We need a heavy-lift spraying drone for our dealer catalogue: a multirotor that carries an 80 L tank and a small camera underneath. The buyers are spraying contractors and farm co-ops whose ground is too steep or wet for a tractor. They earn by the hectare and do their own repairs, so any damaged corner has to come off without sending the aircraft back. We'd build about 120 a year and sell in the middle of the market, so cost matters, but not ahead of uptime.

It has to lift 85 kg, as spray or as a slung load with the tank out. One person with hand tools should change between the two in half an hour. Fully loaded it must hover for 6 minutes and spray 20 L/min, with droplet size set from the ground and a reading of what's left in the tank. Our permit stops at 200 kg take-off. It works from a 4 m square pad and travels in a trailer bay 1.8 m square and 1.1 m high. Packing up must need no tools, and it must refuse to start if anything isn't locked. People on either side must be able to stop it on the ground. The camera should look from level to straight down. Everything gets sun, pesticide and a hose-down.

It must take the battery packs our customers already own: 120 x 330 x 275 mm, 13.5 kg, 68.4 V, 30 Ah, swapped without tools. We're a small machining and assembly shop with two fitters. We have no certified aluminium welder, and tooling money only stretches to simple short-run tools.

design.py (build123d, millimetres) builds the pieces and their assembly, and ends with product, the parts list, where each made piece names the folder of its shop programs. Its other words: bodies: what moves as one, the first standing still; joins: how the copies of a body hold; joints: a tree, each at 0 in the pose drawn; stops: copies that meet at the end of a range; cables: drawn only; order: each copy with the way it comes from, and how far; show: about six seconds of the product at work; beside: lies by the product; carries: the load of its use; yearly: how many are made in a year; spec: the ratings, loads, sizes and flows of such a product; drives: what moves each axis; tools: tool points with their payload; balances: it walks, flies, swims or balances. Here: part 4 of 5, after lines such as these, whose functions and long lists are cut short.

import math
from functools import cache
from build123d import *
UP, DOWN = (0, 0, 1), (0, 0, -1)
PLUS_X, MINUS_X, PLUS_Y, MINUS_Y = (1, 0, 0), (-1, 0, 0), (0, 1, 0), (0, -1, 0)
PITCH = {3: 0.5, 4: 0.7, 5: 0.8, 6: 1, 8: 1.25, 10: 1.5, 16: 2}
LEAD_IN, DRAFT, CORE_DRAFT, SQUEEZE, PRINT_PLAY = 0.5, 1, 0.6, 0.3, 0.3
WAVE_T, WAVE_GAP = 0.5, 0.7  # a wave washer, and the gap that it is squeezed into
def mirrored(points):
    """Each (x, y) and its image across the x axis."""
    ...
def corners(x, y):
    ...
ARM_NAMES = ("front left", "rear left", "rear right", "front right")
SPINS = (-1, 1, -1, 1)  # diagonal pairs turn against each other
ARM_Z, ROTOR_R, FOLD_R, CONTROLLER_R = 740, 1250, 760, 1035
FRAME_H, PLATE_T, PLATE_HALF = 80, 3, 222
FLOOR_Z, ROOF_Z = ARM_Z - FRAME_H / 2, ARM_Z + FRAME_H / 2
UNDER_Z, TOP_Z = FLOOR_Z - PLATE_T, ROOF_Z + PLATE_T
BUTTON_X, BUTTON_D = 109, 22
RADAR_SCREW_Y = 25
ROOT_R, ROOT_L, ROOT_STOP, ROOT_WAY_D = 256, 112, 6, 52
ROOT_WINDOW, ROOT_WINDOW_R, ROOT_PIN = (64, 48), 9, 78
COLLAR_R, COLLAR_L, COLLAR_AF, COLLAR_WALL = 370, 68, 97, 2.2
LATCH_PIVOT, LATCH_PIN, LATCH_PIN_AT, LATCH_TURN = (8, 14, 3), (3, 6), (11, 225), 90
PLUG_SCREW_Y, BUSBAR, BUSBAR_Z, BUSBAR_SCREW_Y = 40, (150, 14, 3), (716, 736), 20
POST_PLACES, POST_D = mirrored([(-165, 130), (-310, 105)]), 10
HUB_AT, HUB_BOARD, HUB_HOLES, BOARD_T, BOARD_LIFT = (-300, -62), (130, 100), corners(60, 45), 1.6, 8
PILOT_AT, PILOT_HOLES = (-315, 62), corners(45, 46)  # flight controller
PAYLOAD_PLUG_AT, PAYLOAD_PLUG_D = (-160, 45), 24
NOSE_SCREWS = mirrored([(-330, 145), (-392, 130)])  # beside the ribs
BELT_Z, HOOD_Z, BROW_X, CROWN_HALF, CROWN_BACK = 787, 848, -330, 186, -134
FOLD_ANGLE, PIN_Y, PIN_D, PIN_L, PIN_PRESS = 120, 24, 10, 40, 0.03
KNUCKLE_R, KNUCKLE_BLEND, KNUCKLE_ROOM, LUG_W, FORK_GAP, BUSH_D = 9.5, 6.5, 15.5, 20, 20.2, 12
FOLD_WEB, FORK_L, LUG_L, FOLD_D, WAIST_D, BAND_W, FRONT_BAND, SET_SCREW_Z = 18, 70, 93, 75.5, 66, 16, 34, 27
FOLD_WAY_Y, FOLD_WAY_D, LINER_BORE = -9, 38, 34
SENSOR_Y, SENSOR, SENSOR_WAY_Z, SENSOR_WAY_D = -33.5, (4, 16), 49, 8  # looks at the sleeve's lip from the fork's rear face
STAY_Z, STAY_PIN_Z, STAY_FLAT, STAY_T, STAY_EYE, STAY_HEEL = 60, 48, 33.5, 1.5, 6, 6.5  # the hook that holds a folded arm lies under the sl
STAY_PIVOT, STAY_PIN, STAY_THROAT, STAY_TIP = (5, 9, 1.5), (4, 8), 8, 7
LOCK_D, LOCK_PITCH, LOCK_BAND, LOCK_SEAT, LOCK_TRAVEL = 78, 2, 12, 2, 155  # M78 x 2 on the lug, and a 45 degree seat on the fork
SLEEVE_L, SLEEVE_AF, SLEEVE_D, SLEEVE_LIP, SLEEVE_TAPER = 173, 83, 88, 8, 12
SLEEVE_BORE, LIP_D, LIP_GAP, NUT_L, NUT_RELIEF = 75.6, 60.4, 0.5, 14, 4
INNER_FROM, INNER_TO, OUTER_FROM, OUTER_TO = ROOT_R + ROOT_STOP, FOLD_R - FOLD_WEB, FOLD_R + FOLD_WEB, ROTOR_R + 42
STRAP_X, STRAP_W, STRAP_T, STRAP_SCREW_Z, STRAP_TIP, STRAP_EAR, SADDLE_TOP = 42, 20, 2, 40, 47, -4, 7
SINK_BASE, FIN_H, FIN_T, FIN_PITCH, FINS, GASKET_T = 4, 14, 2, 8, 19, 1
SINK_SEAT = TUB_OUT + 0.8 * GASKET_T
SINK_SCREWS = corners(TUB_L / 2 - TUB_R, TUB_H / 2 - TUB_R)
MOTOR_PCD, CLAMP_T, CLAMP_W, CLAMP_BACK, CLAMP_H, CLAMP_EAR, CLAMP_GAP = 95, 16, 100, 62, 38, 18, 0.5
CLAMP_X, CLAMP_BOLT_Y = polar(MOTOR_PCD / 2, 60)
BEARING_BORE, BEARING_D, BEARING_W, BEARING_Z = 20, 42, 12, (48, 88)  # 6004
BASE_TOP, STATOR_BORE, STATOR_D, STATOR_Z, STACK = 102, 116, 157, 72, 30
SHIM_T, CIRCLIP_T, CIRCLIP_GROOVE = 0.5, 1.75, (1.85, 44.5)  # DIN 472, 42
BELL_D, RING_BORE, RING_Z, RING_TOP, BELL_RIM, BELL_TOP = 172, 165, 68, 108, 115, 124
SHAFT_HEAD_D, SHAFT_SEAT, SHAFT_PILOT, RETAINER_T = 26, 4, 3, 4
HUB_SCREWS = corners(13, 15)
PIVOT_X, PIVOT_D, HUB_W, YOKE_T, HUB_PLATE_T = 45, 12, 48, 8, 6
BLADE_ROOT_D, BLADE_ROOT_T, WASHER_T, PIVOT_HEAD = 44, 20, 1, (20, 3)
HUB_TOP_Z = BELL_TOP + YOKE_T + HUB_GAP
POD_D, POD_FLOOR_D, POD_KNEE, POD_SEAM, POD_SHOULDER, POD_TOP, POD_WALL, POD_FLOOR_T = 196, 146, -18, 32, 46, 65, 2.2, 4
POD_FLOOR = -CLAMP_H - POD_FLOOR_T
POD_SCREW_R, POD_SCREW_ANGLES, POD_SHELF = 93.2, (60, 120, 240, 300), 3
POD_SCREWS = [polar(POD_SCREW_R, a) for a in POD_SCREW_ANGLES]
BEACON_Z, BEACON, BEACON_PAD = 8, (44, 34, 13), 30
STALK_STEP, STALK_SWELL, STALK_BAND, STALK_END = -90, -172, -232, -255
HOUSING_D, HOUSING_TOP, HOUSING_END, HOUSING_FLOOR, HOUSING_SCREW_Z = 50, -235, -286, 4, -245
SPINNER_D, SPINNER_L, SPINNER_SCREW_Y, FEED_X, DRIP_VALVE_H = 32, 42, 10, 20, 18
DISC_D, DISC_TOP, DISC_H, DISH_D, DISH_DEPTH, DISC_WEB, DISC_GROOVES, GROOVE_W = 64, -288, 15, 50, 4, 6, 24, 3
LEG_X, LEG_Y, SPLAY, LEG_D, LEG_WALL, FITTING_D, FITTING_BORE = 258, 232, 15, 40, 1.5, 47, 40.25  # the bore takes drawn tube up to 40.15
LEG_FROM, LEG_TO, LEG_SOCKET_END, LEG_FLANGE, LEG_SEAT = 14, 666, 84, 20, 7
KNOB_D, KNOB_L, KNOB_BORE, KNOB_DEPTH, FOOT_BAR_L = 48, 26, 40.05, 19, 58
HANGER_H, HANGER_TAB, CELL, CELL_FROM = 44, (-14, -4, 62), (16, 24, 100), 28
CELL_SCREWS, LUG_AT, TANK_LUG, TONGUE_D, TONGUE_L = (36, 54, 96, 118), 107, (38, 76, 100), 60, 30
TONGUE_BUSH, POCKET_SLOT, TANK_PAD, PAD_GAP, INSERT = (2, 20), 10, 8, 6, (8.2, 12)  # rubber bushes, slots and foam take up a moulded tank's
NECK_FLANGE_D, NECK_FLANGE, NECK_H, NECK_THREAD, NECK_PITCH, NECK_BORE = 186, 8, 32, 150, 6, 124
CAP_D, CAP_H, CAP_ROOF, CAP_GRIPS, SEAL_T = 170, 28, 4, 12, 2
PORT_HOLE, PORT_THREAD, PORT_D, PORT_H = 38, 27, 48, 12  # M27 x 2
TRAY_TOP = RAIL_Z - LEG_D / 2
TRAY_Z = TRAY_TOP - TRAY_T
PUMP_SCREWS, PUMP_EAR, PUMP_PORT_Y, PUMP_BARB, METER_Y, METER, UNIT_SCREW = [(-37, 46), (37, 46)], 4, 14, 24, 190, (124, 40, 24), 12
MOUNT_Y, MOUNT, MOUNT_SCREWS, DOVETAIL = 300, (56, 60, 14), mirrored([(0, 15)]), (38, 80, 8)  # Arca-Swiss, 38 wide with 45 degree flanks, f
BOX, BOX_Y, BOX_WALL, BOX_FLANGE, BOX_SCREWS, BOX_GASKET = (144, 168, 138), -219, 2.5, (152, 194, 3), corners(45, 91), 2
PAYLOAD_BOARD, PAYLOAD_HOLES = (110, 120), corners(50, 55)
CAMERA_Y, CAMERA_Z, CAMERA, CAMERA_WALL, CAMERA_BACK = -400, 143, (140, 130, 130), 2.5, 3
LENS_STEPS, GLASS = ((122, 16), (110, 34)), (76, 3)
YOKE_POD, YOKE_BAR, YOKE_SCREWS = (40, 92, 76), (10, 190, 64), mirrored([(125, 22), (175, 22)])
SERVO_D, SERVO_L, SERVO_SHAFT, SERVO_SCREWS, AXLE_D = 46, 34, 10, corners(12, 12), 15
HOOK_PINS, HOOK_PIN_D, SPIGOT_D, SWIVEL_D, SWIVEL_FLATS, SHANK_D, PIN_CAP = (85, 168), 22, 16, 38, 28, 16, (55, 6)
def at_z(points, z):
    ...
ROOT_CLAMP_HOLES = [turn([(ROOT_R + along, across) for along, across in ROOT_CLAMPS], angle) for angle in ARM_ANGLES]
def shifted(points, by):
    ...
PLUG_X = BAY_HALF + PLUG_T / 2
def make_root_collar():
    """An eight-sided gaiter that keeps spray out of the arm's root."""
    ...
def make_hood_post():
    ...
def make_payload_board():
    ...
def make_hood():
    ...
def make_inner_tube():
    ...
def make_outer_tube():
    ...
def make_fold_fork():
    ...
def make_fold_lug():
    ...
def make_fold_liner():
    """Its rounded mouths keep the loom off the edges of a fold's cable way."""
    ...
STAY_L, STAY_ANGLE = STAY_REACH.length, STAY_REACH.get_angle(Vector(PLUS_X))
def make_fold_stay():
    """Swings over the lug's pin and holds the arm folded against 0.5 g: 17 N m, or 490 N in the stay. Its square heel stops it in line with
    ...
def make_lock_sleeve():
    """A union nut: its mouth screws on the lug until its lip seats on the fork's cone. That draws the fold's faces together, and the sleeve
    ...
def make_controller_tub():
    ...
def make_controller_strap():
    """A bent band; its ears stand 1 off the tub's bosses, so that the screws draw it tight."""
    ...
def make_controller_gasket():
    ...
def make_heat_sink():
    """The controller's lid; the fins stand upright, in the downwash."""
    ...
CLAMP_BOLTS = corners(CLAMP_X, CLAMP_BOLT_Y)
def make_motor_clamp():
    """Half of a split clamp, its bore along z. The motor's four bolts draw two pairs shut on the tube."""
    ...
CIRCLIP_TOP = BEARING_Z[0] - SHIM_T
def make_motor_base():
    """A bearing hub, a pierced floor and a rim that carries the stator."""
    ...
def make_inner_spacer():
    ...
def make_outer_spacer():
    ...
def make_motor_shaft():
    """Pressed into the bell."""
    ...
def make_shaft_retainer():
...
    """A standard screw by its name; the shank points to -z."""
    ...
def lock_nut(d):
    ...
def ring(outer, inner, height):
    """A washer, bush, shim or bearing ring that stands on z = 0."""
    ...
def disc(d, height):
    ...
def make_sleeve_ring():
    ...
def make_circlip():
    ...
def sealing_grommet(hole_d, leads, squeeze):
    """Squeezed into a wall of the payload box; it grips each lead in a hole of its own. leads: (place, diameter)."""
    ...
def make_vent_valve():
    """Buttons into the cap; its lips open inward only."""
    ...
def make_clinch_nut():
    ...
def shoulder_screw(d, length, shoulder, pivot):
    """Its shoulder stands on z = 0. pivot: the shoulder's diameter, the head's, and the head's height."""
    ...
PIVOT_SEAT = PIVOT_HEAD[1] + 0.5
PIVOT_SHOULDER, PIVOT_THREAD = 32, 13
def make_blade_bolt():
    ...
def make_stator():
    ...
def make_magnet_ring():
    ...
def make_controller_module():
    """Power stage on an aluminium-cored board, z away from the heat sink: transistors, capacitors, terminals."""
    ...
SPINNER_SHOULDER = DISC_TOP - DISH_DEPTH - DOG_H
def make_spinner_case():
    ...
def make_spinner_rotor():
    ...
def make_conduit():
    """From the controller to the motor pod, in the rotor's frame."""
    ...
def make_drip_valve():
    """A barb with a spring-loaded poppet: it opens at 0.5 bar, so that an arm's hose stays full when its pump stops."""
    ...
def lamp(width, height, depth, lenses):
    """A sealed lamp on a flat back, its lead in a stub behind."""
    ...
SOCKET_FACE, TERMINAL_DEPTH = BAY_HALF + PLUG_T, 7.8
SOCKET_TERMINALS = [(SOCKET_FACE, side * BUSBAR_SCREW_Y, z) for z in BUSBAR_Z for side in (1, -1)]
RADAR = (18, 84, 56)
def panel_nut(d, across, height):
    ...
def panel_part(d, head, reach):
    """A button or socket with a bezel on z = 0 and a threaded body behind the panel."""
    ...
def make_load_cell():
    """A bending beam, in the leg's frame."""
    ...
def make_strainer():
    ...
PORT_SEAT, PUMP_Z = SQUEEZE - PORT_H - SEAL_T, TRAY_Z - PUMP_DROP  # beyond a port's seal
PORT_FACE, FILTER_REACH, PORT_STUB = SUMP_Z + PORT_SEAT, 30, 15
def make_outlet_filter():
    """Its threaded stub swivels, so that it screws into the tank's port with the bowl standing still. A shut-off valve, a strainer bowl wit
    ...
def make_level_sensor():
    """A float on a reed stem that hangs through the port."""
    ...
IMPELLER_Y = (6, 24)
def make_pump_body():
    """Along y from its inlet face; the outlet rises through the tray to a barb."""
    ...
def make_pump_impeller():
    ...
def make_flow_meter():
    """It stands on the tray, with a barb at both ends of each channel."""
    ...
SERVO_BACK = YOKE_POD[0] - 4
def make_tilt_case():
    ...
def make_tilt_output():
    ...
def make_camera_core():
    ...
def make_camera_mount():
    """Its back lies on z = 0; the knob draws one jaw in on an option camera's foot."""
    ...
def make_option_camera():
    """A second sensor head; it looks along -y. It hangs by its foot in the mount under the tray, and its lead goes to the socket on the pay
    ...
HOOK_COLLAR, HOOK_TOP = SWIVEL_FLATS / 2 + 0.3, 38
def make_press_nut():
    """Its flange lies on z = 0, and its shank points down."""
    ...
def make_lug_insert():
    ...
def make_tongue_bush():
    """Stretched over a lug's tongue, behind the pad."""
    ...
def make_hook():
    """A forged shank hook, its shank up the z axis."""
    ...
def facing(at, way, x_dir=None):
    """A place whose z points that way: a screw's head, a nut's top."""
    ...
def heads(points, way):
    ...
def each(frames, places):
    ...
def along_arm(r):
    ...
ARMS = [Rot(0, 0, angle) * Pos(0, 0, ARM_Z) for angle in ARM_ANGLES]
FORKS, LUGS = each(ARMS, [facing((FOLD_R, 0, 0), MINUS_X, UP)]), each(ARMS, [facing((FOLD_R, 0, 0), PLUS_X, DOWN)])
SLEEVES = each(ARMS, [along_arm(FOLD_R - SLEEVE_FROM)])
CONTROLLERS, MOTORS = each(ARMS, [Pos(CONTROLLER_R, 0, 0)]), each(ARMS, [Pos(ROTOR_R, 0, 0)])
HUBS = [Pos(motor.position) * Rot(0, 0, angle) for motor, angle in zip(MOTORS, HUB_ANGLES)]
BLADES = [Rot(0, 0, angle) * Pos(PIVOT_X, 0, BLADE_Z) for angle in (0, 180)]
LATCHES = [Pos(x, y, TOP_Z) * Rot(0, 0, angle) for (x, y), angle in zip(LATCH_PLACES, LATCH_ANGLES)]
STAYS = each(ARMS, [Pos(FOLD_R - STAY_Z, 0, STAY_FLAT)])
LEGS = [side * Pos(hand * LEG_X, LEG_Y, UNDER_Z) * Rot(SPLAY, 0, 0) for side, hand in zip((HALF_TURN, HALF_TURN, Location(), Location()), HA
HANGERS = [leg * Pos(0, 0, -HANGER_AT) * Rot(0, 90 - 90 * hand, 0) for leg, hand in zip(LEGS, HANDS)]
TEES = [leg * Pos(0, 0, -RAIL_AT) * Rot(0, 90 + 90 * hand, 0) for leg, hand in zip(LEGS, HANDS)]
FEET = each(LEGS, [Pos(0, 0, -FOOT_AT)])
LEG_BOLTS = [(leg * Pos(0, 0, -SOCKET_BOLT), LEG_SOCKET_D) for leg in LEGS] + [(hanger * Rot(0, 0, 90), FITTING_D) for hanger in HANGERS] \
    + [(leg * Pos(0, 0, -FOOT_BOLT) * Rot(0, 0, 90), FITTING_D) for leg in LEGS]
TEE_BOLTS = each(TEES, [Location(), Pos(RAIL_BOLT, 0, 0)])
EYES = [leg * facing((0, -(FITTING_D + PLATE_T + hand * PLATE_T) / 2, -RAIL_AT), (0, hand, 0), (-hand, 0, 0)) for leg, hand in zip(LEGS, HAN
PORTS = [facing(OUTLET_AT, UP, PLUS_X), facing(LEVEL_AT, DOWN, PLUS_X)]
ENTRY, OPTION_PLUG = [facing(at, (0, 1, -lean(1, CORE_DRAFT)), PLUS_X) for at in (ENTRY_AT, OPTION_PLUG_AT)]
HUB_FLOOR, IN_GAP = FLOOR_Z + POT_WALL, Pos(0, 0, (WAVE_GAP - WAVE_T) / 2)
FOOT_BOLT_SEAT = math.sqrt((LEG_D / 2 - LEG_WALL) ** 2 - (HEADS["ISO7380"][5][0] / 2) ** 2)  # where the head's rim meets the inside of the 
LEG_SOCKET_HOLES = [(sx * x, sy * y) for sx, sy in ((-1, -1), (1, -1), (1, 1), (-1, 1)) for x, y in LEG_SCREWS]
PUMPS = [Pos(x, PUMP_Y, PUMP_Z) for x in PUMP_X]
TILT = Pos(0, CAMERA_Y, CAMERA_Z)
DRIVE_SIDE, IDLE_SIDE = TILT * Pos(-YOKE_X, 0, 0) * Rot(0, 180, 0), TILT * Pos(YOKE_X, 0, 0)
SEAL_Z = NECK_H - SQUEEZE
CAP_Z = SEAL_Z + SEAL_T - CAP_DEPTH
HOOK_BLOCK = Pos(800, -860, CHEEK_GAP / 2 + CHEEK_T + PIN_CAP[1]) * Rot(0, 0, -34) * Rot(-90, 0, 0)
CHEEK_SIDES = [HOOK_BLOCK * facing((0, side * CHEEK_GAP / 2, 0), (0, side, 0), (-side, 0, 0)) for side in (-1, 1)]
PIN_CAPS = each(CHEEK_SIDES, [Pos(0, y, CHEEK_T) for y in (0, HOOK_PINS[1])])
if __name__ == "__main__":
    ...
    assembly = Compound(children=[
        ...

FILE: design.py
        *[Pos(x, y, FLOOR_Z) * make_clinch_nut() for x, y in NOSE_SCREWS],  # Nose nut
        Pos(0, 0, 0) * make_hood(),  # Hood-1
        *[Pos(x, y, TOP_Z) * make_hood_post() for x, y in POST_PLACES],  # Hood post
        *[at * screw("ISO7380 M4x10") for at in heads(at_z(POST_PLACES, ROOF_Z), DOWN)],  # Post screw
        *[Pos(x, y, HOOD_Z - SQUEEZE / 3) * ring(9, 4.1, GASKET_T) for x, y in POST_PLACES],  # Hood washer
        *[at * screw("ISO7380 M4x10") for at in heads(at_z(POST_PLACES, HOOD_Z + GASKET_T - SQUEEZE / 3), UP)],  # Hood screw

        *[at * make_inner_tube() for at in each(ARMS, [along_arm(INNER_FROM)])],  # Inner tube
        *[at * facing((ROOT_R + ROOT_PIN, -FRAME_H / 2, 0), MINUS_Y) * screw("ISO7380 M6x14") for at in ARMS],  # Root pin
        *[at * screw("ISO7380 M5x60") for group in ROOT_CLAMP_HOLES for at in heads(at_z(group, TOP_Z), UP)],  # Root clamp screw
        *[at * make_root_collar() for at in each(ARMS, [along_arm(COLLAR_R)])],  # Root collar
        *[at * make_fold_fork() for at in FORKS],  # Fold fork
        *[at * facing((-36.2, 0, SET_SCREW_Z), MINUS_X) * screw("ISO4026 M6x8") for at in FORKS],  # Fork screw
        *[at * Pos(0, SENSOR_Y, FORK_L - SENSOR[1]) * disc(*SENSOR) for at in FORKS],  # Lock switch
        *[at * Pos(0, FOLD_WAY_Y, 0) * make_fold_liner() for pair in zip(FORKS, LUGS) for at in pair],  # Fold liner
        *[at * IN_GAP * ring(10, 5.3, WAVE_T) for at in STAYS],  # Stay washer
        *[at * Pos(0, 0, WAVE_GAP) * make_fold_stay() for at in STAYS],  # Fold stay
        *[at * shoulder_screw(4, 5, WAVE_GAP + STAY_T, STAY_PIVOT) for at in STAYS],  # Stay pivot
        *[at * facing((-PIN_L / 2, PIN_Y, 0), PLUS_X) * disc(PIN_D, PIN_L) for at in FORKS],  # Fold pin
        *[at * make_lock_sleeve() for at in SLEEVES],  # Lock sleeve
        *[at * Pos(0, 0, SLEEVE_LIP / 2) * make_sleeve_ring() for at in SLEEVES],  # Sleeve ring
        *[at * make_fold_lug() for at in LUGS],  # Fold lug
        *[at * facing((-LUG_W / 2, PIN_Y, 0), PLUS_X) * ring(BUSH_D, PIN_D + 0.06, LUG_W) for at in LUGS],  # Fold bush
        *[at * facing((36.2, 0, SET_SCREW_Z), PLUS_X) * screw("ISO4026 M6x8") for at in LUGS],  # Lug screw
        *[at * facing((-STAY_FLAT - 3.5, 0, STAY_PIN_Z), PLUS_X) * disc(*STAY_PIN) for at in LUGS],  # Stay pin
        *[at * make_outer_tube() for at in each(ARMS, [along_arm(OUTER_FROM)])],  # Outer tube

        *[at * make_controller_tub() for at in CONTROLLERS],  # Controller tub
        *[at * make_controller_strap() for at in each(CONTROLLERS, [Pos(side * STRAP_X, 0, 0) for side in (1, -1)])],  # Controller strap
        *[at * screw("TAPPING 4.2x16") for at in each(CONTROLLERS, heads([(x, STRAP_EAR, z) for x, z in corners(STRAP_X, STRAP_SCREW_Z)], PLUS_Y))],  # Strap screw
        *[at * Plane.XZ.offset(SINK_SEAT - GASKET_T).location * make_controller_gasket() for at in CONTROLLERS],  # Controller gasket
        *[at * Plane.XZ.offset(SINK_SEAT).location * make_heat_sink() for at in CONTROLLERS],  # Heat sink
        *[at * facing((0, -SINK_SEAT, 0), PLUS_Y, PLUS_X) * make_controller_module() for at in CONTROLLERS],  # Controller module
        *[at * screw("TAPPING 2.9x13") for at in each(CONTROLLERS, heads([(x, -SINK_SEAT - SINK_BASE, z) for x, z in SINK_SCREWS], MINUS_Y))],  # Sink screw

        *[at * make_motor_clamp() for at in each(MOTORS, [along_arm(side * CLAMP_X) * Rot(0, 0, over) for over in (0, 180) for side in (1, -1)])],  # Motor clamp
        *[at * screw("ISO4026 M6x10") for at in each(MOTORS, heads([(side * CLAMP_X, 0, 0.3 - CLAMP_H) for side in (1, -1)], DOWN))],  # Clamp pin
        *[at * screw("ISO4762 M8x70") for at in each(MOTORS, heads(at_z(CLAMP_BOLTS, -CLAMP_EAR), DOWN))],  # Motor bolt
        *[at * make_motor_base() for at in MOTORS],  # Motor base
        *[at * facing((STATOR_BORE / 2 - 3.5, 0, STATOR_Z + 4), PLUS_X) * disc(4, 6) for at in MOTORS],  # Stator key
        *[at * make_stator() for at in MOTORS],  # Stator
        *[at * ring(BEARING_D, 27.6, BEARING_W) for at in each(MOTORS, [Pos(0, 0, z) for z in BEARING_Z])],  # Bearing outer ring
        *[at * ring(27, BEARING_BORE, BEARING_W) for at in each(MOTORS, [Pos(0, 0, z) for z in BEARING_Z])],  # Bearing inner ring
        *[at * Pos(0, 0, BEARING_Z[0] + BEARING_W) * make_outer_spacer() for at in MOTORS],  # Outer spacer
        *[at * Pos(0, 0, BEARING_Z[0] + BEARING_W) * make_inner_spacer() for at in MOTORS],  # Inner spacer
        *[at * Pos(0, 0, CIRCLIP_TOP) * ring(BEARING_D - 0.2, 35, SHIM_T) for at in MOTORS],  # Bearing shim
        *[at * Pos(0, 0, CIRCLIP_TOP - CIRCLIP_T) * make_circlip() for at in MOTORS],  # Circlip
        *[at * make_motor_shaft() for at in HUBS],  # Motor shaft
        *[at * Pos(0, 0, BEARING_Z[0] - RETAINER_T) * make_shaft_retainer() for at in HUBS],  # Shaft retainer
        *[at * facing((0, 0, BEARING_Z[0] - RETAINER_T), DOWN) * screw("ISO7380 M8x16") for at in HUBS],  # Retainer screw
        *[at * make_motor_bell() for at in HUBS],  # Motor bell
        *[at * make_magnet_ring() for at in HUBS],  # Magnet ring
        *[at * Pos(0, 0, BELL_TOP) * make_hub_yoke() for at in HUBS],  # Hub yoke
        *[at * Pos(0, 0, HUB_TOP_Z) * make_hub_plate() for at in HUBS],  # Hub plate
        *[at * screw("ISO4762 M6x50") for at in each(HUBS, heads(at_z(HUB_SCREWS, HUB_TOP_Z + HUB_PLATE_T), UP))],  # Hub screw
        *[at * make_blade_bolt() for at in each(HUBS, heads(at_z(PIVOTS, BELL_TOP + PIVOT_SEAT), DOWN))],  # Blade bolt
        *[at * lock_nut(10) for at in each(HUBS, heads(at_z(PIVOTS, HUB_TOP_Z + HUB_PLATE_T), UP))],  # Blade nut
        *[at * ring(BLADE_ROOT_D - 2, PIVOT_D + 0.1, WASHER_T) for at in each(each(HUBS, BLADES), [Pos(0, 0, -BLADE_ROOT_T / 2 - WASHER_T), Pos(0, 0, BLADE_ROOT_T / 2)])],  # Blade washer
        *[at * IN_GAP * ring(24, 13, WAVE_T) for at in each(HUBS, [Pos(x, y, BELL_TOP + YOKE_T) for x, y in PIVOTS])],  # Blade spring
        *[at * make_clockwise_blade() for at in each(HUBS[0::2], BLADES)],  # Clockwise blade
        *[at * make_anticlockwise_blade() for at in each(HUBS[1::2], BLADES)],  # Anticlockwise blade

        *[at * make_pod_bowl() for at in MOTORS],  # Pod bowl
        *[at * make_pod_rim() for at in MOTORS],  # Pod rim
        *[at * screw("TAPPING 2.9x13") for at in each(MOTORS, heads(at_z(POD_SCREWS, POD_SEAM - POD_SHELF), DOWN))],  # Pod screw
        *[at * BEACON_PLANE.location * lamp(*BEACON, 1) for at in MOTORS],  # Beacon
        *[at * screw("ISO7380 M4x10") for at in each(MOTORS, heads(at_z(FLOOR_SCREWS, POD_FLOOR), DOWN))],  # Bowl screw
        *[at * make_conduit() for at in MOTORS],  # Conduit
        *[at * Pos(0, 0, STALK_SWELL) * make_nozzle_rod() for at in MOTORS],  # Nozzle rod
        *[at * make_nozzle_cowl() for at in MOTORS],  # Nozzle cowl
        *[at * make_atomiser_housing() for at in MOTORS],  # Atomiser housing
        *[at * screw("ISO7380 M4x10") for at in each(MOTORS, [facing(at, (0, at[1], 0)) for at in HOUSING_SCREWS])],  # Housing screw
        *[at * Pos(FEED_X, 0, HOUSING_TOP) * make_drip_valve() for at in MOTORS],  # Anti-drip valve
        *[at * make_spinner_case() for at in MOTORS],  # Atomiser motor
        *[at * make_spinner_rotor() for at in MOTORS],  # Atomiser rotor
        *[at * screw("ISO7380 M3x8") for at in each(MOTORS, heads(at_z(SPINNER_SCREWS, HOUSING_END), DOWN))],  # Atomiser screw
        *[at * Pos(0, 0, DISC_TOP) * make_atomiser_disc() for at in MOTORS],  # Atomiser disc
        *[at * facing((0, 0, DISC_TOP - DISH_DEPTH - DISC_WEB), DOWN) * lock_nut(5) for at in MOTORS],  # Disc nut

        *[at * make_leg_socket_a() for at in LEGS[0::2]],  # Leg socket A
        *[at * make_leg_socket_b() for at in LEGS[1::2]],  # Leg socket B
        *[at * screw("ISO4762 M6x25") for at in heads(at_z(LEG_SOCKET_HOLES, UNDER_Z - LEG_SEAT), DOWN)],  # Leg socket screw
        *[at * Pos(0, 0, -LEG_TO) * make_leg() for at in LEGS],  # Leg
        *[at * make_tank_hanger() for at in HANGERS],  # Tank hanger
        *[at * make_rail_tee() for at in TEES],  # Rail tee
        *[at * facing((FITTING_D / 2, 0, 0), PLUS_X, DOWN) * make_rail() for at in TEES[0::2]],  # Rail
        *[at * make_foot() for at in FEET],  # Foot
        *[at * FOOT_END.location * make_foot_bar() for at in FEET],  # Foot bar
        *[at * LEG_LEVEL.location * facing((0, 0, FOOT_BOLT_SEAT), DOWN) * screw("ISO7380 M5x12") for at in FEET],  # Foot bolt
        *[at * LEG_LEVEL.location * Pos(0, 0, FOOT_SEAT + 0.2) * Rot(0, 0, 90) * lock_nut(5) for at in FEET],  # Foot nut
        *[at * make_foot_knob() for at in each(FEET, [facing(FOOT_BAR * side * FOOT_BAR_L / 2, FOOT_BAR * side) for side in (1, -1)])],  # Foot knob
        *[at * facing((0, d / 2, 0), PLUS_Y) * screw("ISO7380 M5x55") for at, d in LEG_BOLTS],  # Leg bolt
        *[at * facing((0, -d / 2, 0), MINUS_Y) * lock_nut(5) for at, d in LEG_BOLTS],  # Leg nut
        *[at * make_lifting_eye() for at in EYES],  # Lifting eye
        *[at * facing((0, FITTING_D / 2, 0), PLUS_Y) * screw("ISO7380 M5x60") for at in TEE_BOLTS],  # Tee bolt
        *[at * facing((0, -FITTING_D / 2 - PLATE_T, 0), MINUS_Y) * lock_nut(5) for at in TEE_BOLTS],  # Tee nut

        Pos(0, 0, 0) * make_tank(),  # Tank-1
        FILLER.location * make_filler_neck(),  # Filler neck-1
        FILLER.offset(NECK_H).location * make_strainer(),  # Strainer-1
        FILLER.offset(SEAL_Z).location * make_cap_seal(),  # Cap seal-1
        FILLER.offset(CAP_Z).location * make_filler_cap(),  # Filler cap-1
        FILLER.offset(CAP_Z + CAP_H).location * make_vent_valve(),  # Vent valve-1
        *[at * make_tank_port() for at in PORTS],  # Tank port
        *[at * Pos(0, 0, PORT_SEAT) * ring(PORT_HOLE, PORT_THREAD + 0.2, SEAL_T) for at in PORTS],  # Port seal
        PORTS[0] * Pos(0, 0, PORT_SEAT) * make_outlet_filter(),  # Outlet filter-1
        PORTS[1] * Pos(0, 0, PORT_SEAT) * make_level_sensor(),  # Level sensor-1
        *[at * make_load_cell() for at in HANGERS],  # Load cell
        *[at * make_tank_lug() for at in HANGERS],  # Tank lug
        *[at * facing((LUG_FACE, -LUG_AT, 0), MINUS_X, PLUS_Y) * make_tank_pad() for at in HANGERS],  # Tank pad
        *[at * facing((LUG_FACE, -LUG_AT, 0), MINUS_X, PLUS_Y) * make_tongue_bush() for at in HANGERS],  # Tongue bush
        *[at * make_lug_insert() for at in each(HANGERS, [facing((HANGER_TAB[1] - INSERT[1], -y, 0), PLUS_X) for y in CELL_SCREWS[2:]])],  # Lug insert
        *[at * screw("ISO7380 M6x25") for at in each(HANGERS, heads([(HANGER_TAB[1] + CELL[0], -y, 0) for y in CELL_SCREWS], PLUS_X))],  # Cell screw

        Pos(0, 0, TRAY_Z) * make_pump_tray(),  # Pump tray-1
        *[Pos(x, y, TRAY_TOP) * make_clinch_nut() for x, y in TRAY_NUTS],  # Tray nut
        *[Pos(x, y, TRAY_TOP) * make_rail_saddle() for x, y in SADDLE_PLACES],  # Rail saddle
        *[at * screw("TAPPING 4.2x16") for at in heads(at_z(SADDLE_HOLES, TRAY_Z), DOWN)],  # Saddle screw
        *[at * make_pump_body() for at in PUMPS],  # Pump
        *[at * make_pump_impeller() for at in PUMPS],  # Pump impeller
        *[at * screw("ISO7380 M4x10") for at in heads(at_z(PUMP_HOLES, TRAY_Z - PUMP_EAR), DOWN)],  # Pump screw
        Pos(0, METER_Y, TRAY_TOP) * make_flow_meter(),  # Flow meter-1
        facing((0, MOUNT_Y, TRAY_Z), DOWN, PLUS_X) * make_camera_mount(),  # Camera mount-1
        *[at * screw("ISO7380 M4x8") for at in heads(at_z(METER_HOLES, TRAY_Z), DOWN) + heads(at_z(MOUNT_HOLES, TRAY_TOP), UP)],  # Unit screw
        Pos(0, 0, 0) * make_payload_box(),  # Payload box-1
        Pos(0, BOX_Y, BOX_TOP - 0.1 * BOX_GASKET) * make_box_gasket(),  # Box gasket-1
        ENTRY * sealing_grommet(ENTRY_D, tuple(ENTRY_LEADS), 0.7),  # Cable entry-1
        *[facing(at, (at[0], 0, 0)) * sealing_grommet(LEAD_HOLE_D, (((0, 0), 4),), 0.5) for at in BOX_LEADS],  # Lead grommet
        OPTION_PLUG * panel_part(OPTION_PLUG_D, 8, 10),  # Option socket-1
        OPTION_PLUG * Pos(0, 0, -BOX_WALL - 4) * panel_nut(OPTION_PLUG_D, 17, 4),  # Option socket nut-1
        *[at * screw("ISO7380 M4x10") for at in heads(at_z(BOX_HOLES, BOX_TOP - BOX_FLANGE[2]), DOWN)],  # Box screw
        Pos(0, BOX_Y, BOX_BOARD_Z) * make_payload_board(),  # Payload board-1
        *[at * screw("TAPPING 2.9x9.5") for at in heads(at_z(shifted(PAYLOAD_HOLES, (0, BOX_Y)), BOX_BOARD_Z + BOARD_T), UP)],  # Payload board screw
        DRIVE_SIDE * make_drive_arm(),  # Drive arm-1
        IDLE_SIDE * make_idle_arm(),  # Idle arm-1
        *[facing((x - math.copysign(BOX_WALL, x), y, z), (-x, 0, 0)) * make_press_nut() for x, y, z in BOX_NUTS],  # Yoke nut
        *[at * screw("ISO7380 M4x20") for at in each((DRIVE_SIDE, IDLE_SIDE), heads([(YOKE_BAR[0], y, z) for y, z in YOKE_SCREWS], PLUS_X))],  # Yoke screw
        DRIVE_SIDE * make_tilt_case(),  # Tilt servo-1
        DRIVE_SIDE * Rot(180, 0, 0) * make_tilt_output(),  # Tilt output-1
        *[DRIVE_SIDE * at * screw("ISO7380 M3x10") for at in heads([(YOKE_POD[0], y, z) for y, z in SERVO_SCREWS], PLUS_X)],  # Servo screw
        IDLE_SIDE * facing((1, 0, 0), PLUS_X) * ring(AXLE_BEARING[0], 18.4, AXLE_BEARING[1]),  # Tilt bearing outer ring-1
        IDLE_SIDE * facing((1, 0, 0), PLUS_X) * ring(17.9, AXLE_D, AXLE_BEARING[1]),  # Tilt bearing inner ring-1
        TILT * facing((CAMERA[0] / 2, 0, 0), PLUS_X) * make_camera_axle(),  # Camera axle-1
        TILT * make_camera_shell(),  # Camera shell-1
        TILT * make_camera_chassis(),  # Camera chassis-1
        *[TILT * at * screw("TAPPING 2.9x9.5") for at in heads(SHELL_SCREWS, DOWN)],  # Shell screw
        TILT * make_camera_core(),  # Camera core-1
        *[TILT * at * screw("ISO7380 M4x10") for at in heads(at_z(CORE_SCREWS, -CORE[2] / 2 - SLED_T), DOWN)],  # Core screw
        TILT * facing((0, LENS_FRONT + GLASS[1], 0), MINUS_Y) * disc(*GLASS),  # Camera window-1
        TILT * facing((0, LENS_FRONT, 0), MINUS_Y) * make_lens_bezel(),  # Lens bezel-1

        Pos(-490, 880, DOVETAIL[2]) * Rot(0, 0, -90) * make_option_camera(),  # Option camera-1
        Pos(1350, 400, DOVETAIL[2]) * make_option_camera(),  # Option camera-2
        *[at * make_hook_cheek() for at in CHEEK_SIDES],  # Hook cheek
        *[HOOK_BLOCK * facing((0, 0, z), PLUS_Y) * make_hook_pin() for z in HOOK_PINS],  # Hook pin
        HOOK_BLOCK * Rot(90, 0, 0) * make_swivel_block(),  # Swivel block-1
        *[at * make_pin_cap() for at in PIN_CAPS],  # Pin cap
        *[at * Pos(0, 0, PIN_CAP[1]) * screw("ISO10642 M8x20") for at in PIN_CAPS],  # Cap screw
        HOOK_BLOCK * make_hook(),  # Hook-1
        HOOK_BLOCK * Pos(0, 0, SWIVEL_FLATS / 2) * ring(30, SHANK_D + 0.2, 2),  # Thrust washer-1
        HOOK_BLOCK * Pos(0, 0, SWIVEL_FLATS / 2 + 2) * lock_nut(16),  # Hook nut-1
    ])


# ======== The product ========

SHELL, TRIM, BLACK = "#0a2a33 plastic", "#1f8796 plastic", "#06171c plastic"
DARK_METAL, TEAL_METAL = "#0b2d36 anodised aluminium", "#2b9fb0 anodised aluminium"
SOFT_ALLOY, HARD_ALLOY = "aluminium 6061-T6", "aluminium 7075-T6"


def made(material, finish, *names, **more):
    return {name: {"folder": name.lower().replace(" ", "_"), "material": material, "finish": finish, **more} for name in names}


def bought(what, *names, **more):
    return {name: {"bought": what, **more} for name in names}


def unit(what, name, grams, finish=BLACK, material="PA6-GF30", **more):
    return bought(what, name, grams=grams, finish=finish, material=material, **more)


def threads(d, places, way, length, pitch=None, male=False):
    return [{"male": male, "d": d, "pitch": pitch or PITCH[d], "from": list(at), "to": list(Vector(at) + Vector(way) * length)} for at in places]


ORIGIN = [(0, 0, 0)]
MOTOR_KIT, SPINNER = "frameless outrunner motor 157 x 30, 36N42P, 42 rpm/V, 68 V 15 kW peak", "sealed brushless atomiser motor 32 x 42, 68 V 500 W"
PUMP, SERVO = "brushless motor 68 V 250 W with its driver and flexible-impeller pump head, 12 L/min at 2.5 bar", "geared servo actuator 46 x 34, 12 V 6 W, with encoder"
QUARTER_TURN = "quarter-turn fastener: knurled stud and receptacle with M5 stem"
PIECES = {
    **made(HARD_ALLOY, DARK_METAL, "Bottom plate", "Top plate", "Fold fork", "Fold lug", "Lifting eye"),
    **made(HARD_ALLOY, TEAL_METAL, "Hub yoke", "Hub plate", "Pack latch"),
    **made(SOFT_ALLOY, DARK_METAL, "Side beam", "Cross beam", "Nose rib", "Root block", "Inner tube", "Outer tube", "Lock sleeve", "Motor clamp", "Motor base", "Leg socket A", "Leg socket B", "Leg", "Foot bar", "Hood post"),
    **made(SOFT_ALLOY, TEAL_METAL, "Heat sink", "Motor bell", "Atomiser housing", "Nozzle rod", "Rail", "Tank hanger", "Lens bezel", "Camera axle", "Pin cap"),
    **made("stainless steel 303", "stainless steel", "Inner spacer", "Outer spacer", "Shaft retainer"), **made("stainless spring steel 301", "stainless steel", "Fold stay"),
    **made("alloy steel 42CrMo4", "blackened steel", "Motor shaft", "Hook pin", "Swivel block"),
    **made("structural steel S355", "#0b2d36 paint", "Hook cheek"),
    **made("aluminium 5052-H32", DARK_METAL, "Pump tray", "Battery guide"), **made("aluminium 5052-H32", TEAL_METAL, "Controller strap"),
    **made("copper", "#d9661f paint", "Busbar"),
    **made("ASA", SHELL, "Hood", "Nose tray", "Payload box", "Camera shell"), **made("ASA", TRIM, "Deck", "Root collar", "Pod bowl", "Pod rim", "Nozzle cowl"),
    **made("HDPE", SHELL, "Tank", "Filler neck", "Tank port"),
    **made("acetal (POM)", TRIM, "Filler cap", "Atomiser disc"),
    **made("PA12", SHELL, "Left front fairing", "Left rear fairing", "Right front fairing", "Right rear fairing", "Camera chassis", "Drive arm", "Idle arm", "Terminal cover", "Hub tray", "Fold liner"),
    **made("PA6-GF30", SHELL, "Rail tee", "Foot"), **made("PA6-GF30", TRIM, "Controller tub", "Tank lug", "Rail saddle"),
    **made("rubber EPDM", "black rubber", "Foot knob", "Controller gasket", "Box gasket"), **made("rubber FKM", "black rubber", "Cap seal"), **made("foam", "black rubber", "Battery pad", "Tank pad"),
    **made("FR4", "green plastic", "Hub board", "Payload board"),

    **bought("ISO7380 M3x6", "Hub board screw"), **bought("ISO7380 M3x8", "Spacer screw", "Atomiser screw"), **bought("ISO7380 M3x10", "Servo screw"),
    **bought("ISO7380 M4x8", "Nose screw", "Unit screw", "Guide screw"), **bought("CLINCH M4", "Nose nut", "Guide nut", "Tray nut"), **bought("ISO7380 M5x12", "Foot bolt"), **bought("ISO7380 M5x16", "Terminal bolt"),
    **bought("ISO7380 M4x10", "Socket screw", "Shelf screw", "Radar screw", "Post screw", "Hood screw", "Bowl screw", "Housing screw", "Pump screw", "Core screw", "Box screw"),
    **bought("ISO7380 M5x10", "Lower beam screw", "Upper beam screw", "Busbar screw"), **bought("ISO7380 M5x14", "Fairing screw"), **bought("ISO7380 M5x55", "Leg bolt"), **bought("ISO7380 M5x60", "Tee bolt", "Root clamp screw"),
    **bought("ISO7380 M6x14", "Lower root screw", "Upper root screw", "Root pin"), **bought("ISO7380 M6x25", "Cell screw"), **bought("ISO7380 M8x16", "Retainer screw"),
    **bought("ISO4762 M6x25", "Leg socket screw"), **bought("ISO4762 M6x50", "Hub screw"), **bought("ISO4762 M8x70", "Motor bolt"), **bought("ISO10642 M8x20", "Cap screw"),
    **bought("ISO4026 M6x8", "Fork screw", "Lug screw"), **bought("ISO4026 M6x10", "Clamp pin"),
    **bought("TAPPING 2.9x9.5", "Payload board screw", "Shell screw", "Cover screw"), **bought("TAPPING 2.9x13", "Sink screw", "Pod screw"),
    **bought("TAPPING 4.2x16", "Strap screw", "Saddle screw"), **bought("ISO7380 M4x20", "Yoke screw"),
    **bought("ISO7040 M5", "Disc nut", "Leg nut", "Tee nut", "Terminal nut", "Foot nut"), **bought("ISO7040 M10", "Blade nut"), **bought("ISO7040 M16", "Hook nut"),
    **bought("ISO2338 10x40", "Fold pin"), **bought("ISO2338 4x6", "Stator key"), **bought("ISO2338 4x8", "Stay pin"), **bought("ISO2338 3x6", "Latch pin"), **bought("ORING 60x2", "Sleeve ring"),
    **bought("DIN137 M5", "Stay washer"), **bought("DIN137 M8", "Latch washer"), **bought("DIN137 M12", "Blade spring"),
    **bought("BEARING 6004", "Bearing outer ring", "Bearing inner ring"), **bought("BEARING 6802", "Tilt bearing outer ring", "Tilt bearing inner ring"),
    **unit("tapered brass heat-set insert M6 x 12", "Lug insert", 2.4, "brass", "brass C360", threads=threads(6, ORIGIN, UP, 12)),
    **unit("flanged and knurled brass press-in nut M4", "Yoke nut", 2, "brass", "brass C360", threads=threads(4, [(0, 0, 5)], DOWN, 7.3)),
    **unit("circlip DIN 472 42 x 1.75", "Circlip", 6, "blackened steel", "spring steel", flexible=True),
    **unit("shim ring DIN 988 35 x 42 x 0.5", "Bearing shim", 2, "steel", "spring steel"),
    **unit("steel-backed PTFE plain bush 10 x 12 x 20", "Fold bush", 5, "steel", "mild steel S235"),
    **unit("glass-filled PTFE thrust washer 12 x 42 x 1", "Blade washer", 3, "white plastic", "PTFE"),
    **unit("bronze thrust washer 16 x 30 x 2", "Thrust washer", 9, "bronze", "phosphor bronze"),
    **unit("low-head shoulder screw 12 x 32, M10, 12.9", "Blade bolt", 42, "stainless steel", "alloy steel 42CrMo4", threads=threads(10, [(0, 0, -PIVOT_SHOULDER)], DOWN, PIVOT_THREAD, male=True)),
    **unit("low-head shoulder screw 5 x 2.2, M4", "Stay pivot", 2, "stainless steel", "stainless steel 303", threads=threads(4, ORIGIN, DOWN, 5, male=True)),
    **unit("low-head shoulder screw 8 x 3.7, M5", "Latch pivot", 6, "stainless steel", "stainless steel 303", threads=threads(5, ORIGIN, DOWN, 10, male=True)),
    **unit("rubber retaining washer 5 x 12 x 1.5", "Stud retainer", 0.2, "black rubber", "rubber EPDM"),
    **unit("rubber sleeve 60 x 2, 20 long", "Tongue bush", 9, "black rubber", "rubber EPDM"),
    **unit("soft silicone potting compound", "Potting", 170, "black rubber", "silicone"),
    **unit("rubber sealing washer 4 x 9 x 1", "Hood washer", 0.1, "black rubber", "rubber EPDM"),
    **unit("rubber grommet for a 25 mm hole", "Grommet", 2, "black rubber", "rubber EPDM"),
    **unit("slit sealing entry for ten leads, for a 40 mm hole", "Cable entry", 8, "black rubber", "rubber EPDM"), **unit("slit sealing grommet for a 4 mm lead in a 12 mm hole", "Lead grommet", 1, "black rubber", "rubber EPDM"),
    **unit("rubber grommet for a 16 x 44 slot", "Hose grommet", 3, "black rubber", "rubber EPDM"), **unit("flat sealing washer 27 x 38 x 2", "Port seal", 2, "black rubber", "rubber FKM"),
    **unit("duckbill vent valve for a 10 mm hole", "Vent valve", 1, "black rubber", "rubber FKM"), **unit("crimped and sleeved cable lug 25 mm2, M5", "Cable lug", 10, "zinc steel", "copper"),
    **unit("crimped and sleeved cable lug 16 mm2, M5", "Link lug", 9, "zinc steel", "copper"),
    **unit("sealed blade fuse holder with fuse 80 V 3 A", "Feed fuse", 18, material="PA6-GF30 V0", threads=threads(4, ORIGIN, UP, 9)),
    **unit("sealed blade fuse holder with fuse 80 V 10 A", "Payload fuse", 18, material="PA6-GF30 V0", threads=threads(4, ORIGIN, UP, 9)),
    **unit(QUARTER_TURN, "Deck catch", 6, "stainless steel", "stainless steel 303", threads=threads(5, ORIGIN, DOWN, 9, male=True)), **unit(QUARTER_TURN, "Deck stud", 8, TEAL_METAL, SOFT_ALLOY),
    **unit("hexagon spacer M3 x 8", "Board spacer", 1, "brass", "brass C360", threads=threads(3, ORIGIN, UP, BOARD_LIFT)),
    **unit("panel nut M22 x 1", "Button nut", 4, "stainless steel", "stainless steel 303", threads=threads(BUTTON_D, ORIGIN, UP, 3, 1)),
    **unit("panel nut M24 x 1", "Payload socket nut", 5, "stainless steel", "stainless steel 303", threads=threads(PAYLOAD_PLUG_D, ORIGIN, UP, 4, 1)),
    **bought("panel nut M12 x 1", "Antenna nut", "Option socket nut", grams=4, finish="stainless steel", material="stainless steel 303", threads=threads(12, ORIGIN, UP, 4, 1)),
    **unit("anti-drip check valve 0.5 bar, M5 and barb for 6 mm bore", "Anti-drip valve", 4, "stainless steel", "stainless steel 316", threads=threads(5, ORIGIN, DOWN, 5, male=True)),
    **unit("polyamide cable conduit 25, cut to length", "Conduit", 7, TRIM, "PA6"),
    **unit("reducing hose tee 12-6-6 with mounting ear", "Hose tee", 12, material="PP"),

    **unit(MOTOR_KIT, "Stator", 1650, "copper", "electrical steel M270-35A"), **unit(MOTOR_KIT, "Magnet ring", 850, "#0b2d36 paint", "mild steel S235"),
    **unit("potted FOC motor controller module 18S, 150 A continuous, 250 A peak, CAN and PWM, with 8 A atomiser channel and 12 V 0.3 A output", "Controller module", 230, "green plastic", "FR4"),
    **unit("folding carbon propeller blade 60 x 26 inch, clockwise", "Clockwise blade", 290), **unit("folding carbon propeller blade 60 x 26 inch, anticlockwise", "Anticlockwise blade", 290),
    **unit(SPINNER, "Atomiser motor", 95, DARK_METAL, SOFT_ALLOY, threads=threads(3, at_z(SPINNER_SCREWS, HOUSING_SEAT), UP, 6)),
    **unit(SPINNER, "Atomiser rotor", 45, "stainless steel", "stainless steel 316", threads=threads(5, [(0, 0, SPINNER_SHOULDER)], DOWN, 11, male=True)),
    **unit(PUMP, "Pump", 480), **unit(PUMP, "Pump impeller", 90, "stainless steel", "stainless steel 316"),
    **unit(SERVO, "Tilt servo", 110, DARK_METAL, SOFT_ALLOY, threads=threads(3, [(SERVO_BACK, y, z) for y, z in SERVO_SCREWS], MINUS_X, 7)), **unit(SERVO, "Tilt output", 35, "steel", "stainless steel 303"),
    **unit("smart lithium battery 18S 68.4 V 30 Ah, with protection board, fuse, thermistor, precharge, start button, CAN and stop-loop input", "Battery", 13500, SHELL, "PC V0"),
    **unit("battery socket with two blades and four signal pins, 100 V, 300 A continuous, 500 A peak", "Battery socket", 160, material="PA6-GF30 V0", threads=threads(5, SOCKET_TERMINALS, MINUS_X, TERMINAL_DEPTH) + threads(4, at_z(mirrored([(PLUG_X, PLUG_SCREW_Y)]), FLOOR_Z), UP, 9)),
    **unit("sealed latching stop button M22, two gold NC contacts", "Stop button", 25, TEAL_METAL, SOFT_ALLOY, threads=threads(BUTTON_D, ORIGIN, DOWN, 15, 1, True)),
    **unit("sealed 8-pole panel socket M24, 100 V 15 A", "Payload socket", 35, threads=threads(PAYLOAD_PLUG_D, ORIGIN, DOWN, 16, 1, True)),
    **unit("sealed 6-pole panel socket M12", "Option socket", 12, threads=threads(OPTION_PLUG_D, ORIGIN, DOWN, 10, 1, True)),
    **unit("flight controller with damped IMUs, compass, RTK receiver, radio, LTE, video link, three CAN buses and two supply inputs, 12 V 15 W", "Flight controller", 380, DARK_METAL, SOFT_ALLOY, threads=threads(4, at_z(PILOT_HOLES, 0), UP, 8)),
    **unit("obstacle radar 77 GHz, 12 V 3 W", "Radar", 95, threads=threads(4, [(0, y, 0) for _, y in mirrored([(0, RADAR_SCREW_Y)])], PLUS_X, 9) + threads(4, at_z(mirrored([(RADAR[0] / 2, RADAR_SCREW_Y)]), -RADAR[2] / 2), UP, 9)),
    **unit("multi-band RTK antenna, M12 stud", "RTK antenna", 45, "white plastic", "ASA", threads=threads(12, ORIGIN, DOWN, 12, 1, True)),
    **unit("radio and LTE antenna", "Radio antenna", 18, material="ASA", threads=threads(4, ORIGIN, UP, 9)),
    **unit("sealed LED headlamp with pilot camera, 12 V 8 W", "Headlamp", 70, "#55c4d2 plastic", "PC"), **unit("sealed LED position lamp 12 V 1 W", "Beacon", 12, "#55c4d2 plastic", "PC"),
    **unit("inductive proximity switch 4 x 16, flush, 1 mm on any metal, 12 V", "Lock switch", 1, "stainless steel", "stainless steel 303"),
    **unit("bending-beam load cell 100 kg, 1 kohm bridge", "Load cell", 85, "aluminium", HARD_ALLOY),
    **unit("tank filler strainer 124 x 110", "Strainer", 45, material="PP"),
    **unit("suction filter with swivel stub M27 x 2, shut-off valve, drain cock and two 19 mm spigots", "Outlet filter", 170, material="PP", threads=threads(PORT_THREAD, ORIGIN, UP, PORT_STUB, 2, True)),
    **unit("float level sensor M27 x 2, reed and resistor chain", "Level sensor", 70, material="PP", threads=threads(PORT_THREAD, ORIGIN, UP, PORT_STUB, 2, True)),
    **unit("two-channel ultrasonic flow meter, 12 V 1 W", "Flow meter", 130, threads=threads(4, [(side * UNIT_SCREW, 0, 0) for side in (1, -1)], UP, 8)),
    **unit("Arca-Swiss quick-release clamp 60, screw knob", "Camera mount", 90, DARK_METAL, SOFT_ALLOY, threads=threads(4, at_z(MOUNT_SCREWS, 0), UP, 8)),
    **unit("30x zoom camera block with Ethernet video, 12 V 5 W", "Camera core", 280, DARK_METAL, SOFT_ALLOY, threads=threads(4, at_z(CORE_SCREWS, -CORE[2] / 2), UP, 9)),
    **unit("coated glass window 76 x 3", "Camera window", 34, "clear", "glass"),
    **unit("survey camera with Arca-Swiss foot and Ethernet video, 12 V 8 W, optional payload", "Option camera", 900, SHELL, "ASA"),
    **unit("forged shank hook 500 kg, M16", "Hook", 1700, "#2b9fb0 paint", "alloy steel 42CrMo4", threads=threads(16, [(0, 0, HOOK_TOP)], DOWN, 24, male=True)),
}


def copies(name, count, group=0):
    """The names of a group of count copies: one arm's, say."""
    return [f"{name}-{group * count + k + 1}" for k in range(count)]


def of(group, *names):
    """That group's copies of several pieces; (name, count) where it has more than one."""
    return [copy for name in names for copy in copies(*((name, 1) if isinstance(name, str) else name), group)]


def point(frame, at=(0, 0, 0)):
    return list((frame * Pos(*at)).position)


def way(frame, direction):
    return list(Vector(point(frame, direction)) - frame.position)


def blade(i, k):
    return copies("Clockwise blade" if SPINS[i] < 0 else "Anticlockwise blade", 2, i // 2)[k]


def put(names, source=UP, travel=40, frame=Location()):
    return {"put": [names] if isinstance(names, str) else list(names), "from": way(frame, source), "travel": travel}


def group(name, steps, source, travel, frame=Location()):
    """Built aside, then put in as one."""
    return [{"group": name, "steps": steps}, put("@" + name, source, travel, frame)]


BODIES, JOINTS, JOINS, DRIVES, STOPS = {"frame": ["Bottom plate-1"]}, [], [], [], []


def join(one, others, kind):
    JOINS.extend([one, other, kind] for other in ([others] if isinstance(others, str) else others))


def hinge(name, on, names, frame, at, axis, **more):
    BODIES[name] = names
    JOINTS.append({"name": name, "type": "hinge", "on": on, "moves": name, "at": point(frame, at), "axis": way(frame, axis), **more})


# Rotors: 175 kg hover at 1850 rpm, 430 N and 29 N m each; 2400 rpm give 710 N for 47 N m.
# Every screw in a metal thread is set with threadlocker, and the motor bolts are drawn to 7 N m so as to spare the tube; neither is listed as a join
LOCK_TURNS = 360 * LOCK_TRAVEL / LOCK_PITCH
for i, side in enumerate(ARM_NAMES):
    n, arm, fold, stay, rotor = f"-{i + 1}", ARMS[i], f"{side} fold", f"{side} stay", f"{side} rotor"
    BODIES[f"{side} lock"] = of(i, "Lock sleeve", "Sleeve ring")
    JOINTS.append({"name": f"{side} lock", "type": "screw", "on": "frame", "moves": f"{side} lock", "at": point(arm, (FOLD_R, 0, 0)), "axis": way(arm, MINUS_X),
                   "pitch": LOCK_PITCH, "range": [0, LOCK_TURNS], "comes_out": True, "holds_by": ["Sleeve ring" + n, "Inner tube" + n]})
    hinge(fold, "frame", [f"Fold liner-{2 * i + 2}"] + of(i, "Fold lug", "Fold bush", "Lug screw", "Stay pin", "Outer tube", "Controller tub", ("Controller strap", 2), ("Strap screw", 4), "Controller gasket", "Heat sink",
                            "Controller module", ("Sink screw", 4), ("Motor clamp", 4), ("Clamp pin", 2), ("Motor bolt", 4), "Motor base", "Stator key", "Stator", ("Bearing outer ring", 2), "Outer spacer",
                            "Bearing shim", "Circlip", "Pod bowl", "Pod rim", ("Pod screw", 4), "Beacon", ("Bowl screw", 4), "Conduit", "Nozzle rod", "Nozzle cowl", "Atomiser housing", ("Housing screw", 2), "Anti-drip valve",
                            "Atomiser motor", ("Atomiser screw", 2)),
          arm, (FOLD_R, PIN_Y, 0), UP, range=[0, FOLD_ANGLE], after={f"{side} lock": LOCK_TURNS})
    STOPS += [{"joint": fold, "at": angle, "between": ["Fold lug" + n, "Fold fork" + n]} for angle in (0, FOLD_ANGLE)]
    hinge(stay, "frame", of(i, "Fold stay"), STAYS[i], (0, 0, 0), UP, range=[0, STAY_ANGLE], after={f"{side} lock": LOCK_TURNS, fold: FOLD_ANGLE}, holds_by=of(i, "Stay washer", "Fold stay"))
    STOPS += [{"joint": stay, "at": angle, "between": of(i, "Fold stay", other)} for angle, other in ((0, "Fold fork"), (STAY_ANGLE, "Stay pin"))]
    hinge(rotor, fold, of(i, "Motor shaft", ("Bearing inner ring", 2), "Inner spacer", "Shaft retainer", "Retainer screw", "Motor bell", "Magnet ring", "Hub yoke", "Hub plate", ("Hub screw", 4),
                          ("Blade bolt", 2), ("Blade nut", 2), ("Blade washer", 4), ("Blade spring", 2)), MOTORS[i], (0, 0, STATOR_Z), UP)
    for k in (0, 1):
        hinge(f"{side} blade {k + 1}", rotor, [blade(i, k)], HUBS[i] * BLADES[k], (0, 0, 0), UP, range=[-90, 90], holds_by=[copies("Blade washer", 2, 2 * i + k)[1], blade(i, k)])
    hinge(f"{side} atomiser", fold, of(i, "Atomiser rotor", "Atomiser disc", "Disc nut"), MOTORS[i], (0, 0, HOUSING_SEAT), UP)
    DRIVES += [{"joint": rotor, "by": of(i, "Stator", "Magnet ring"), "rated": 31, "peak": 56, "speed": 2400 * 6},
               {"joint": f"{side} atomiser", "by": of(i, "Atomiser motor", "Atomiser rotor"), "rated": 0.24, "peak": 0.4, "speed": 20000 * 6}]
    join("Inner tube" + n, "Root block" + n, "clamp")
    join("Inner tube" + n, of(i, "Root collar", "Fold fork"), "glue")  # the collar is bedded in silicone, and comes off with the sleeve
    join("Fold fork" + n, "Fold pin" + n, "press")
    join("Fold fork" + n, ["Lock switch" + n, f"Fold liner-{2 * i + 1}"], "glue")
    join("Fold lug" + n, ["Outer tube" + n, f"Fold liner-{2 * i + 2}"], "glue")
    join("Fold lug" + n, of(i, "Fold bush", "Stay pin"), "press")
    join("Outer tube" + n, of(i, ("Motor clamp", 4), "Controller tub", ("Controller strap", 2)), "clamp")
    join("Heat sink" + n, "Controller module" + n, "glue")
    join("Motor base" + n, of(i, "Stator key", ("Bearing outer ring", 2)), "press")
    join("Motor base" + n, "Stator" + n, "glue")
    join("Motor shaft" + n, of(i, "Motor bell", ("Bearing inner ring", 2)), "press")
    join("Motor bell" + n, "Magnet ring" + n, "glue")
    join("Pod bowl" + n, of(i, "Beacon", "Nozzle rod"), "glue")
    join("Nozzle rod" + n, "Nozzle cowl" + n, "glue")
    join("Controller tub" + n, "Conduit" + n, "glue")  # its other end bends out of the pod for service
    join("Foot bar" + n, of(i, "Foot", ("Foot knob", 2)), "glue")
    join("Tank lug" + n, of(i, ("Lug insert", 2)), "press")  # melted in hot
    join("Tank lug" + n, "Tank pad" + n, "glue")
    join("Tank lug" + n, "Tongue bush" + n, "press")
for k, latch in enumerate(LATCHES):
    name = f"pack latch {k + 1}"
    hinge(name, "frame", of(k, "Pack latch"), latch, (0, 0, 0), UP, range=[0, LATCH_TURN], holds_by=of(k, "Latch washer", "Pack latch"))
    STOPS += [{"joint": name, "at": angle, "between": of(k, "Pack latch", "Latch pin")} for angle in (0, LATCH_TURN)]
for k, name in enumerate(("front pump", "rear pump")):
    hinge(name, "frame", of(k, "Pump impeller"), PUMPS[k], (0, IMPELLER_Y[0], 0), PLUS_Y)
    DRIVES.append({"joint": name, "by": of(k, "Pump", "Pump impeller"), "rated": 0.5, "peak": 0.9, "speed": 4000 * 6})
    join("Nose tray-1", of(k, "Headlamp"), "glue")
    join("Deck-1", of(k, ("Battery pad", 2)), "glue")
    join(f"Battery guide-{k + 1}", of(k, ("Guide nut", 3)), "press")
    join("Tank-1", of(k, "Tank port"), "weld")  # spin-welded
hinge("camera tilt", "frame", of(0, "Camera shell", "Tilt output", "Tilt bearing inner ring", "Camera axle", "Camera chassis", ("Shell screw", 2), "Camera core", ("Core screw", 2), "Camera window", "Lens bezel"),
      TILT, (0, 0, 0), PLUS_X, range=[0, 90])
DRIVES.append({"joint": "camera tilt", "by": ["Tilt servo-1", "Tilt output-1"], "rated": 1, "peak": 2, "speed": 60})
hinge("hook swivel", "frame", of(0, "Hook", "Hook nut"), HOOK_BLOCK, (0, 0, 0), UP)
BODIES["filler cap"] = ["Filler cap-1", "Cap seal-1", "Vent valve-1"]
JOINTS.append({"name": "filler cap", "type": "screw", "on": "frame", "moves": "filler cap", "at": list(FILLER.origin), "axis": list(FILLER.z_dir), "pitch": NECK_PITCH, "range": [0, 1440], "comes_out": True})
join("Tank-1", "Filler neck-1", "weld")  # spin-welded
join("Filler neck-1", "Strainer-1", "rests")
join("Filler cap-1", "Cap seal-1", "press")  # sprung in behind the thread
join("Bottom plate-1", copies("Nose nut", 4), "press")
join("Top plate-1", copies("Latch pin", 4), "press")
join("Pump tray-1", copies("Tray nut", 8), "press")
join("Camera shell-1", of(0, "Camera window", "Lens bezel"), "glue")
join("Camera chassis-1", of(0, "Camera axle", "Tilt output"), "glue")
join("Payload box-1", copies("Yoke nut", 8), "press")
join("Camera axle-1", "Tilt bearing inner ring-1", "press")
join("Idle arm-1", "Tilt bearing outer ring-1", "glue")  # potted in line with the servo's shaft
PIECES["Filler neck"]["threads"] = threads(NECK_THREAD, [(0, 0, NECK_H)], DOWN, NECK_H - NECK_FLANGE - NECK_RELIEF, NECK_PITCH, True)
PIECES["Filler cap"]["threads"] = threads(NECK_THREAD, ORIGIN, UP, CAP_DEPTH - CAP_RELIEF, NECK_PITCH)
PIECES["Fold lug"]["threads"] = threads(LOCK_D, [(0, 0, LUG_L)], DOWN, LOCK_BAND, LOCK_PITCH, True)
PIECES["Lock sleeve"]["threads"] = threads(LOCK_D, [(0, 0, SLEEVE_L)], DOWN, NUT_L, LOCK_PITCH)


# ---- Order of assembly. An arm, a motor, a controller, a pump, the payload box and the camera each come off by their own screws.
# The tank slides out to the left over the rail, with the packs out, the filter's swivel undone and the four weighing lugs off (eight screws); the landing frame and the tray stay on

def across(names, frame, first=PLUS_Y, travel=20):
    """Two screws, from opposite sides."""
    return [put(names[0], first, travel, frame), put(names[1], -Vector(first), travel, frame)]


def leg_bolt(k):
    frame = LEG_BOLTS[k][0]
    return [put(of(k, "Leg bolt"), PLUS_Y, 60, frame), put(of(k, "Leg nut"), MINUS_Y, 10, frame)]


def tee_bolt(k):
    return put(of(k, "Tee bolt"), PLUS_Y, 65, TEE_BOLTS[k]), put(of(k, "Tee nut"), MINUS_Y, 12, TEE_BOLTS[k])


def arm_steps(i):
    arm, motor, side = ARMS[i], MOTORS[i], ARM_NAMES[i]
    clamps = of(i, ("Motor clamp", 4))
    liners = of(i, ("Fold liner", 2))
    outer = [put(of(i, "Fold lug")), put(of(i, "Fold bush"), UP, 45), put(liners[1], PLUS_X, 100, arm), put(of(i, "Outer tube"), PLUS_X, 80, arm), put(of(i, "Lug screw"), DOWN, 12), put(of(i, "Stay pin"), UP, 10)]
    tubes = [put(of(i, "Fold fork")), put(liners[0], MINUS_X, 75, arm), put(of(i, "Lock switch"), MINUS_X, 20, arm), put(of(i, "Inner tube"), MINUS_X, 60, arm), put(of(i, "Fork screw"), DOWN, 12),
             *group(f"{side} outer arm", outer, PLUS_X, 40, arm), put(of(i, "Fold pin"), UP, 60), *[put(of(i, name), UP, 10) for name in ("Stay washer", "Fold stay", "Stay pivot")],
             *group(f"{side} sleeve", [put(of(i, "Lock sleeve")), put(of(i, "Sleeve ring"), MINUS_X, 10, arm)], MINUS_X, 600, arm), put(of(i, "Root collar"), MINUS_X, 180, arm)]
    bell = [put(of(i, "Motor bell")), put(of(i, "Motor shaft"), UP, 80), put(of(i, "Magnet ring"), DOWN, 15)]
    drive = [put(of(i, "Motor base")), put(of(i, "Stator key"), PLUS_X, 10, motor), put(of(2 * i + 1, "Bearing outer ring", "Bearing inner ring"), DOWN, 65), put(of(i, "Outer spacer", "Inner spacer"), DOWN, 55),
             put(of(2 * i, "Bearing outer ring", "Bearing inner ring"), DOWN, 25), put(of(i, "Bearing shim"), DOWN, 15), put(of(i, "Circlip"), DOWN, 15), put(of(i, "Stator"), UP, 40),
             *group(f"{side} bell", bell, UP, 65), put(of(i, "Shaft retainer"), DOWN, 15), put(of(i, "Retainer screw"), DOWN, 25)]
    atomiser = [put(of(i, "Atomiser housing")), put(of(i, "Atomiser motor", "Atomiser rotor"), UP, 70), put(of(i, ("Atomiser screw", 2)), DOWN, 10), put(of(i, "Anti-drip valve"), UP, 10),
                put(of(i, "Atomiser disc"), DOWN, 20), put(of(i, "Disc nut"), DOWN, 15)]
    return [*group(f"{side} arm", tubes, PLUS_X, 110, arm), put(of(i, "Root pin"), MINUS_Y, 20, arm), put(of(i, ("Root clamp screw", 2)), UP, 65),
            put(of(i, "Controller tub"), MINUS_Y, 35, arm), put(of(i, ("Controller strap", 2)), PLUS_Y, 35, arm), put(of(i, ("Strap screw", 4)), PLUS_Y, 25, arm),
            put(clamps[2:], DOWN), put(of(i, ("Clamp pin", 2)), DOWN, 15), put(clamps[:2]), *group(f"{side} motor", drive, UP, 20), put(of(i, ("Motor bolt", 4)), DOWN, 75),
            *group(f"{side} pod", [put(of(i, "Pod bowl")), put(of(i, "Beacon"), UP, 10, motor * BEACON_PLANE.location)], DOWN, 85), put(of(i, ("Bowl screw", 4)), DOWN, 15),
            {"put": of(i, "Conduit"), "path": [way(arm, (-62, 0, 0)), way(arm, (0, -40, 0))]}, put(of(i, "Controller gasket"), MINUS_Y, 10, arm),
            *group(f"{side} controller lid", [put(of(i, "Heat sink")), put(of(i, "Controller module"), PLUS_Y, 10, arm)], MINUS_Y, 30, arm), put(of(i, ("Sink screw", 4)), MINUS_Y, 20, arm),
            put(of(i, "Pod rim"), UP, 120), put(of(i, ("Pod screw", 4)), DOWN, 70), put(of(i, "Nozzle rod"), DOWN, 35), put(of(i, "Nozzle cowl"), DOWN, 35),
            *group(f"{side} atomiser", atomiser, DOWN, 35), *across(of(i, ("Housing screw", 2)), motor)]


def propeller_steps(i):
    washers = of(i, ("Blade washer", 4))
    steps = [put(of(i, "Hub yoke")), put(of(i, ("Blade bolt", 2)), DOWN, 50), put(of(i, ("Blade spring", 2)), UP, 45), put(washers[0::2], UP, 45), put([blade(i, 0), blade(i, 1)], UP, 45), put(washers[1::2], UP, 25),
             put(of(i, "Hub plate"), UP, 25), put(of(i, ("Blade nut", 2)), UP, 15)]
    return [*group(f"{ARM_NAMES[i]} propeller", steps, UP, 10), put(of(i, ("Hub screw", 4)), UP, 55)]


def socket_of_leg(i):
    return [put(of(i // 2, "Leg socket " + "AB"[i % 2]), PLUS_X, 90, ARMS[i]), put(of(i, ("Leg socket screw", 3)), DOWN, 55)]


def leg_steps(i):
    leg = LEGS[i]
    return [put(of(i, "Leg"), DOWN, 75, leg), *leg_bolt(i), put(of(i, "Tank hanger"), DOWN, 445, leg), *leg_bolt(4 + i)]


def lug_steps(i):
    hanger, screws = HANGERS[i], of(i, ("Cell screw", 4))
    steps = [put(of(i, "Tank lug")), *[put(of(i, name), MINUS_X, 35, hanger) for name in ("Tank pad", "Tongue bush")], put(of(i, ("Lug insert", 2)), PLUS_X, 32, hanger), put(of(i, "Load cell"), PLUS_X, 20, hanger), put(screws[2:], PLUS_X, 28, hanger)]
    return [*group(f"{ARM_NAMES[i]} weighing lug", steps, PLUS_X, 75, hanger), put(screws[:2], PLUS_X, 28, hanger)]
